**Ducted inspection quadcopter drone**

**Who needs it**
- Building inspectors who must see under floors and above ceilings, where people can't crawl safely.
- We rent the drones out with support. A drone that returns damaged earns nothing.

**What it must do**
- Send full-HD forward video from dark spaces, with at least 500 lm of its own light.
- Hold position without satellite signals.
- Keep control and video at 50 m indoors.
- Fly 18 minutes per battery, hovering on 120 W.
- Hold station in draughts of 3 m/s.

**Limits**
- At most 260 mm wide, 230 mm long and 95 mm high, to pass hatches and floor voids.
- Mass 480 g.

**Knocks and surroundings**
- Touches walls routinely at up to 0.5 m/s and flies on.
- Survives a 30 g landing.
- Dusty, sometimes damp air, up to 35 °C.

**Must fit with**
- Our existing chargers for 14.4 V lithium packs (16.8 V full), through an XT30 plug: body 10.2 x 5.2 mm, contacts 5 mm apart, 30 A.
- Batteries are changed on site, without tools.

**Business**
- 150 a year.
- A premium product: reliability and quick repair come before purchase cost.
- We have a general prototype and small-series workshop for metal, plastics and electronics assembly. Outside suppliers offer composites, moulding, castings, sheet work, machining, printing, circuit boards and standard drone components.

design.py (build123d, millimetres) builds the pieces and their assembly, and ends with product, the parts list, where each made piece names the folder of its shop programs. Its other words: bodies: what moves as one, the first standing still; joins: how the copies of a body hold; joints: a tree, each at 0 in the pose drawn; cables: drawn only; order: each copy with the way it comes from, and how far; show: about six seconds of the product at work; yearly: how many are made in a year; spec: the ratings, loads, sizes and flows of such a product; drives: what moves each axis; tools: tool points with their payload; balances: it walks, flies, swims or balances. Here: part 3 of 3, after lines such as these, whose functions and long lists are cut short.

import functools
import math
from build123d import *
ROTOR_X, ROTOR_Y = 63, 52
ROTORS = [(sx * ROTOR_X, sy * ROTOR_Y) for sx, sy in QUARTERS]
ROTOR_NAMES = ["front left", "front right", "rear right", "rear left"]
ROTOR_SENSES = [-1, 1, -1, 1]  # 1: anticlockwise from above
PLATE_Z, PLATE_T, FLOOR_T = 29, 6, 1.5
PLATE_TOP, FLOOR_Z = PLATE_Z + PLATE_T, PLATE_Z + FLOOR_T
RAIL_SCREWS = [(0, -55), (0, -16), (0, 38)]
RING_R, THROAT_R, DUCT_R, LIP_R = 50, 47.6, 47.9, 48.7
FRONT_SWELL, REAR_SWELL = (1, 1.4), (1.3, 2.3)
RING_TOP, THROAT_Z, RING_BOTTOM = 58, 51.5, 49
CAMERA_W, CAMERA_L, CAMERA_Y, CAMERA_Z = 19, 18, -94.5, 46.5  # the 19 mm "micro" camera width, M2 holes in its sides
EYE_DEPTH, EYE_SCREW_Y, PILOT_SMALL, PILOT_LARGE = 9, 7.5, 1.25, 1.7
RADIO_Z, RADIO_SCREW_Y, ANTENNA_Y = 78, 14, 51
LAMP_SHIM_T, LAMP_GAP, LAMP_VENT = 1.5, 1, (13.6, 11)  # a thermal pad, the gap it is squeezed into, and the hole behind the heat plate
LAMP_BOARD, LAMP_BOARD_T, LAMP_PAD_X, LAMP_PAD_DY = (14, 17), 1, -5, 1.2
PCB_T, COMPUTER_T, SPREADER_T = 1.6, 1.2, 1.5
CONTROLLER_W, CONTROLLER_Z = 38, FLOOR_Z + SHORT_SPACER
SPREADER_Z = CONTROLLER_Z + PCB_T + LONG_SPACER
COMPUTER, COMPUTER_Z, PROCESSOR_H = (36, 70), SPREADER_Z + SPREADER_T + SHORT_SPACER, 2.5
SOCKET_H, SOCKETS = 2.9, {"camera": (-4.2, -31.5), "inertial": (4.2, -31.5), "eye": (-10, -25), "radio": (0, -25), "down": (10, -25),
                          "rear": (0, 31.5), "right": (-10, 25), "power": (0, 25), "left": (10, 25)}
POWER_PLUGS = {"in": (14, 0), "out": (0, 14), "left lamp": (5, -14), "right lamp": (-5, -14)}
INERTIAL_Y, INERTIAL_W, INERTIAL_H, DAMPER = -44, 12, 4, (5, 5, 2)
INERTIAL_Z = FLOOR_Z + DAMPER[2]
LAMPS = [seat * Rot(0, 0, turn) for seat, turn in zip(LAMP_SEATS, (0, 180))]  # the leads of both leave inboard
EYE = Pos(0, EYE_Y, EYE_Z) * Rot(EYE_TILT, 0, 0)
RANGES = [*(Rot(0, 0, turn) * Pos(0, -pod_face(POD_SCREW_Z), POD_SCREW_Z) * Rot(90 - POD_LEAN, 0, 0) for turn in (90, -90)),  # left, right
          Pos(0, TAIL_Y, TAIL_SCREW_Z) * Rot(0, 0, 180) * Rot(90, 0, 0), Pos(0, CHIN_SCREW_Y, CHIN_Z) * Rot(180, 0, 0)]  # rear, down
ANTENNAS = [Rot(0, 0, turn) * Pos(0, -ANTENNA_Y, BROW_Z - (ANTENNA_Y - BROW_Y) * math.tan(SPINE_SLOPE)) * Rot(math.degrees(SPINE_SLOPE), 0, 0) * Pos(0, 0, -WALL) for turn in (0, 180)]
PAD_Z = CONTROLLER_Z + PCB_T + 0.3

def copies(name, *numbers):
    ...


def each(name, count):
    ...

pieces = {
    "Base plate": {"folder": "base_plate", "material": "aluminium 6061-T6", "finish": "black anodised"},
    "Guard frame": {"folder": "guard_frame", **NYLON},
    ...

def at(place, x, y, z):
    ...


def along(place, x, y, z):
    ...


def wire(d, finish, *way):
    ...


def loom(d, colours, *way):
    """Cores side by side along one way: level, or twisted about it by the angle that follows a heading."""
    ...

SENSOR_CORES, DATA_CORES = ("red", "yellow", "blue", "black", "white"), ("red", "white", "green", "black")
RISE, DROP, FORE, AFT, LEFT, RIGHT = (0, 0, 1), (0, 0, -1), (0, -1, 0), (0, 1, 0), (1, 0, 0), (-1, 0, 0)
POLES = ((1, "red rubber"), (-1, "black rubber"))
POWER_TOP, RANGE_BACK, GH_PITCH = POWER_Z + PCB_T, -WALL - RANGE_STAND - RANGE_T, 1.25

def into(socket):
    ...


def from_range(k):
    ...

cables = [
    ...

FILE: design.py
    *[wire(0.9, colour, (start, AFT), ((start[0], -92, start[2]), AFT), *(((s * 15.3, way, start[2]), AFT) for way in (-84, -76)), ((s * 10.5, -60, start[2]), AFT), ((s * 11, -40, start[2] + 6), (0, 1, 0.6)),
           ((pin, y - 6, POWER_TOP + 10), (-s * 0.3, 1, 0)), ((pin, y, POWER_TOP + 4), DROP), ((pin, y, POWER_TOP), DROP))
      for s, place, (x, y) in zip((1, -1), LAMPS, (POWER_PLUGS["left lamp"], POWER_PLUGS["right lamp"])) for k, colour in POLES
      for start, pin in [(at(place, LAMP_PAD_X, k * LAMP_PAD_DY, LAMP_GAP), x + k * GH_PITCH / 2)]],
    # signals
    wire(0.8, "white rubber", ((0.4 - CONTROLLER_W / 2, 0, PAD_Z + 1.1), RIGHT), ((-22.5, -6, PAD_Z + 1.1), FORE), ((-22.5, -13.5, SPREADER_Z + 1.5), RISE),
         ((-22.5, -6, COMPUTER_Z + COMPUTER_T + 1.6), AFT), ((0.4 - COMPUTER[0] / 2, 0, COMPUTER_Z + COMPUTER_T + 1.6), LEFT)),
    *loom(0.5, DATA_CORES, ((3, INERTIAL_Y, INERTIAL_Z + INERTIAL_H), RISE), ((3.5, INERTIAL_Y, 50), RISE), ((4, -38, 56), AFT), into("inertial")),
    *loom(0.8, DATA_CORES, ((0, CAMERA_Y + CAMERA_L, CAMERA_Z + 3), AFT), ((-1, -68, 46), (0, 1, -1)), ((-1, -60, 41), AFT), ((-1, -53, 48), RISE), ((-1, -53, 64), RISE),
          ((-1, -43, 74), AFT), ((-4, -31.5, 62), DROP), into("camera")),
    *loom(0.7, DATA_CORES, (at(EYE, 0, 0, -EYE_DEPTH - 2.5), along(EYE, 0, 0, -1)), ((-5.5, -66, 50), DROP), ((-5.5, -58, 41), AFT), ((-5.5, -50, 49), RISE), ((-5.5, -49, 60), RISE),
          ((-6, -37, 70), AFT), ((-10, -25, 60), DROP), into("eye")),
    *[core for k, s, side in ((0, 1, "left"), (1, -1, "right"))
      for core in loom(0.6, SENSOR_CORES, from_range(k), ((s * 22, 4, 71), (-s, 0.6, 0)), ((s * 7, 28, 72), (-s * 0.3, 1, 0)), ((s * 4.5, 45, 73), AFT), ((s * 5, 56, 62), DROP),
                       ((s * 6, 46, 53), FORE), ((s * 9, 31, 58), FORE), into(side))],
    # the rear board faces aft, so its loom takes half a twist: red is on pin 5 (3.3 V) and white on pin 1 (XSHUT), as on the other three
    *loom(0.6, SENSOR_CORES, (*from_range(2), 180), ((0, 72, 68), FORE, 135), ((0, 64, 58), DROP, 90), ((0, 64, 47), DROP, 45), ((0, 56, 40), FORE), ((0, 48, 47), RISE), ((0, 47, 58), RISE),
          ((0, 39, 65), FORE), ((0, 31.5, 57), DROP), into("rear")),
    *loom(0.6, SENSOR_CORES, from_range(3), ((0, -84.5, 34.5), AFT), ((2, -77, 34.5), AFT), ((4.5, -71, 41), RISE), ((4.5, -70, 56), RISE), ((4.5, -60, 66), AFT),
          ((6, -36, 68), AFT), ((10, -25, 58), DROP), into("down")),
    *loom(0.7, DATA_CORES, ((-7.5, -13, RADIO_Z - 1 - SOCKET_H), DROP), ((-9, -5, 67), AFT), ((-10, 8, 66), AFT), ((-5, 14, 66), LEFT), ((0, 8, 66), FORE), ((0, -17, 66), FORE), into("radio")),
    *[wire(1.1, "black rubber", ((7.5, s * 14, RADIO_Z - 2.2), (0, s, 0)), (at(place, 0, 10.5, -1.1), along(place, 0, -1, 0))) for s, place in zip((-1, 1), ANTENNAS)],
]


def turning_parts(n):
    return [*(f"{part}-{n}" for part in ("Motor bell", "Motor flux ring", "Motor magnets", "Motor shaft", "Motor clip")), *copies("Motor bearing inner", 2 * n - 1, 2 * n)]


def motor_parts(n):
    return [*(f"{part}-{n}" for part in ("Motor base", "Motor stator", "Motor winding")), *copies("Motor bearing outer", 2 * n - 1, 2 * n), *turning_parts(n)]


def put(names, way=None, travel=40):
    return {"put": names, "from": list(way), "travel": travel} if way else {"put": names}


def put_by(names, *moves):
    return {"put": names, "path": [list(move) for move in moves]}


PROPELLERS = ["Clockwise propeller-1", "Anticlockwise propeller-1", "Clockwise propeller-2", "Anticlockwise propeller-2"]
RANGE_WAYS_IN = [(20, (0, 0, -40)), (20, (0, 0, -40)), (14, (0, 0, -40)), (4, (0, 30, 0))]
canopy_steps = [
    put(["Canopy-1"]),
    *[step for n, (place, (back, away)) in enumerate(zip(RANGES, RANGE_WAYS_IN), 1) for step in (
        {"group": f"range {n}", "steps": [put([f"Range board-{n}"]), put(copies("Sensor nut", 2 * n - 1, 2 * n), along(place, 0, 0, -1), 10)]},
        put_by([f"@range {n}"], along(place, 0, 0, -back), away),
        put(copies("Sensor screw", 2 * n - 1, 2 * n), along(place, 0, 0, 1), 15))],
    put_by(["Tracking camera-1", "Tracking camera lens-1"], along(EYE, 0, 0, -30), (0, 0, -40)),
    put(each("Tracking camera screw", 2), along(EYE, 0, 0, -1), 60),
    put(each("Antenna", 2), DROP, 60),
    put(["Radio-1"], DROP, 60),
    put(each("Radio screw", 2), DROP, 60),
    put_by(["Main camera-1", "Main camera lens-1"], (0, 20, 0), (0, 0, -40)),
    put(copies("Camera screw", 1, 2), LEFT, 20),
    put(copies("Camera screw", 3, 4), RIGHT, 20),
]
guard_steps = [
    put(["Guard frame-1"]),
    put(each("Insert", 6), RISE, 10),
    put(copies("Insert", *range(7, 13)), DROP, 10),
    put(each("Lamp heat plate", 2), FORE, 25),
    put(each("Lamp thermal pad", 2), FORE, 15),
    *[step for n in (1, 2) for step in ({"group": f"lamp {n}", "steps": [put([f"Lamp board-{n}"]), put([f"Lamp LED-{n}"], FORE, 10)]}, put([f"@lamp {n}"], FORE, 15))],
    put(each("Lamp housing", 2), FORE, 15),
    put(each("Lamp screw", 4), FORE, 15),
]
battery_steps = [
    put(["Battery case-1"]),
    *[{"group": f"cell {n}", "steps": [put([f"Cell-{n}"]), put([f"Cell insulator-{n}"], plus, 10), put([f"Cell lug-{n}"], middle, 10)]}
      for n, (plus, middle) in enumerate(zip((AFT, AFT, FORE, FORE), (AFT, FORE, AFT, FORE)), 1)],
    # The cells are joined, and the board is soldered to its tabs and leads, on the bench, before the case is round them
    {"group": "cells", "steps": [put(["@cell 1"]), put(["@cell 2"], AFT, 10), put(["@cell 3"], RIGHT, 25), put(["Cell bridge-1"], FORE, 10),
                                 put(["@cell 4"], AFT, 75), put(each("Cell tab", 2), AFT, 10), put(["Protection board-1"], AFT, 10)]},
    put(["@cells"], RISE, 30),
    put(["Battery lid-1"], RISE, 30),
    put(each("Foam pad", 2), RISE, 10),
    put(each("Battery screw", 4), DROP, 25),
    put(each("Foot", 4), DROP, 10),
]

order = [
    put(["Base plate-1"]),
    {"group": "rail", "steps": [put(["Battery rail-1"]), put(copies("Insert", 13, 14, 15), RISE, 10)]},
    put(["@rail"], DROP, 20),
    put(each("Rail screw", 3), RISE, 15),
    *[put(motor_parts(n), RISE, 20) for n in range(1, 5)],
    put(each("Motor screw", 16), DROP, 15),
    put(each("Lead sleeve", 4), RISE, 20),  # each is slid over its three leads before it is laid on the strut
    put(each("Stack screw", 4), DROP),
    put(each("Short spacer", 4), RISE),
    put(["Motor controller-1"], RISE),
    put(["Capacitor-1"], RISE),
    {"group": "inertial", "steps": [put(["Inertial module-1"]), put(each("Damping pad", 4), DROP, 10)]},
    put(["@inertial"], RISE),
    put(each("Standoff", 4), RISE),
    put(each("Wing thermal pad", 2), RISE),
    put(["Heat spreader-1"], RISE),
    put(copies("Short spacer", 5, 6, 7, 8), RISE),
    {"group": "computer", "steps": [put(["Computer-1"]), put(["Thermal pad-1"], DROP, 10)]},
    put(["@computer"], RISE),
    put(each("Long spacer", 4), RISE),
    put(["Power board-1"], RISE),
    put(each("Stack nut", 4), RISE, 10),
    {"group": "guard", "steps": guard_steps},
    put(["@guard"], RISE),
    put(each("Frame screw", 6), DROP, 20),
    {"group": "inlet", "steps": [put(["Battery socket-1"]), put(["Fuse board-1"], FORE, 10)]},
    put_by(["@inlet"], (0, -8, 0), (0, 0, 30)),
    put(each("Socket screw", 2), AFT, 15),
    {"group": "canopy", "steps": canopy_steps},
    put(["@canopy"], RISE, 50),
    put(each("Canopy screw", 6), RISE, 35),
    put(PROPELLERS, RISE, 45),
    put(each("Propeller screw", 8), RISE, 45),
    {"group": "battery", "steps": battery_steps},
    put(["@battery"], AFT, 185),
    {"group": "plug", "steps": [put(["Battery plug-1"]), put(["Plug hood-1"], AFT, 15)]},
    put(["@plug"], AFT, 15),  # it hangs on the pack's lead
]


def spin(turns, seconds, yaw=1):
    return {"move": {name: sense * turns * 360 * (yaw if sense > 0 else 1) for name, sense in zip(ROTOR_NAMES, ROTOR_SENSES)}, "seconds": seconds, "steady": True}


product = {
    "name": "Ducted inspection quadcopter",
    "yearly": 150,
    "pieces": pieces,
    "bodies": {"frame": ["Base plate-1"],
               **{f"{name} rotor": [*turning_parts(n), PROPELLERS[n - 1], *copies("Propeller screw", 2 * n - 1, 2 * n)] for n, name in enumerate(ROTOR_NAMES, 1)}},
    "joints": [{"name": name, "type": "hinge", "on": "frame", "moves": f"{name} rotor", "at": [x, y, PLATE_TOP], "axis": [0, 0, 1]} for name, (x, y) in zip(ROTOR_NAMES, ROTORS)],
    "drives": [{"joint": name, "by": [f"Motor stator-{n}", f"Motor magnets-{n}"], "rated": 0.02, "peak": 0.03, "speed": 28000 * 6, "brake": False} for n, name in enumerate(ROTOR_NAMES, 1)],
    "joins": [
        # The knurled inserts are melted in with a hot tip, not pressed cold
        *[[insert, "Guard frame-1", "press"] for insert in each("Insert", 12)],
        *[[insert, "Battery rail-1", "press"] for insert in copies("Insert", 13, 14, 15)],
        *[[sleeve, "Base plate-1", "glue"] for sleeve in each("Lead sleeve", 4)],
        *[[antenna, "Canopy-1", "glue"] for antenna in each("Antenna", 2)],
        *[[foot, "Battery case-1", "glue"] for foot in each("Foot", 4)],
        *[[f"Lamp LED-{n}", f"Lamp board-{n}", "solder"] for n in (1, 2)],
        *[[f"Sensor nut-{n}", f"Range board-{(n + 1) // 2}", "solder"] for n in range(1, 9)],
        *[[tab, "Protection board-1", "solder"] for tab in each("Cell tab", 2)],
        ["Fuse board-1", "Battery socket-1", "solder"],
        ["Capacitor-1", "Base plate-1", "glue"],
        *[[pad, face, "glue"] for pad in each("Damping pad", 4) for face in ("Base plate-1", "Inertial module-1")],
        *[[pad, "Battery lid-1", "glue"] for pad in each("Foam pad", 2)],
        # Thermal pads hold by their own tack and their squeeze
        ["Thermal pad-1", "Computer-1", "glue"],
        *[[pad, "Base plate-1", "glue"] for pad in each("Wing thermal pad", 2)],
        *[[f"Lamp thermal pad-{n}", f"Lamp heat plate-{n}", "glue"] for n in (1, 2)],
        *[[f"Cell insulator-{n}", f"Cell-{n}", "glue"] for n in range(1, 5)],
        *[[cell, half, "glue"] for cell in each("Cell", 4) for half in ("Battery case-1", "Battery lid-1")],  # bedded in silicone
        ["Battery plug-1", "Battery socket-1", "press"],  # its sleeves are pushed onto the socket's split pins
        ["Plug hood-1", "Battery plug-1", "glue"],
        ["Battery lid-1", "Battery case-1", "glue"],  # bonded all round, so that the pack hangs from its hooks as a closed box
        ["Battery lid-1", "Base plate-1", "snap"],
        # Pulsed laser welds
        *[[name, f"Cell-{n}", "weld"] for name, cells in (("Cell bridge-1", (1, 3)), ("Cell tab-1", (2,)), ("Cell tab-2", (4,))) for n in cells],
        *[[f"Cell lug-{n}", f"Cell-{n}", "weld"] for n in range(1, 5)],
        *[[*copies("Cell lug", n, n + 1), "weld"] for n in (1, 3)],
    ],
    "cables": cables,
    "order": order,
    "tools": [{"on": "Main camera-1", "at": [0, CAMERA_Y, CAMERA_Z], "payload_kg": 0}],
    "balances": True,
    "show": [spin(1, 1), {"light": True, "seconds": 0.5}, spin(5, 2), spin(9, 1.5, yaw=1.2), spin(13, 1.5)],
    # The loads: a rotor's peak thrust, a wall met sideways at 0.5 m/s, and the airframe bearing on its battery in a landing of 30 g
    "spec": {"size": [226, 206, 85], "grams": 480, "volts": 14.4, "watts": 120, "run_hours": 0.3,
             "loads": [{"on": "Motor base-1", "newtons": 3.3, "way": [0, 0, 1], "at": [*ROTORS[0], PLATE_TOP]},
                       {"on": "Guard frame-1", "newtons": 26, "way": [-1, 0, 0], "at": [ROTOR_X + RING_R + REAR_SWELL[0], ROTOR_Y, THROAT_Z]},
                       {"on": "Battery rail-1", "newtons": 88, "way": [0, 0, -1], "at": [*RAIL_SCREWS[2], PLATE_Z]}]},
}
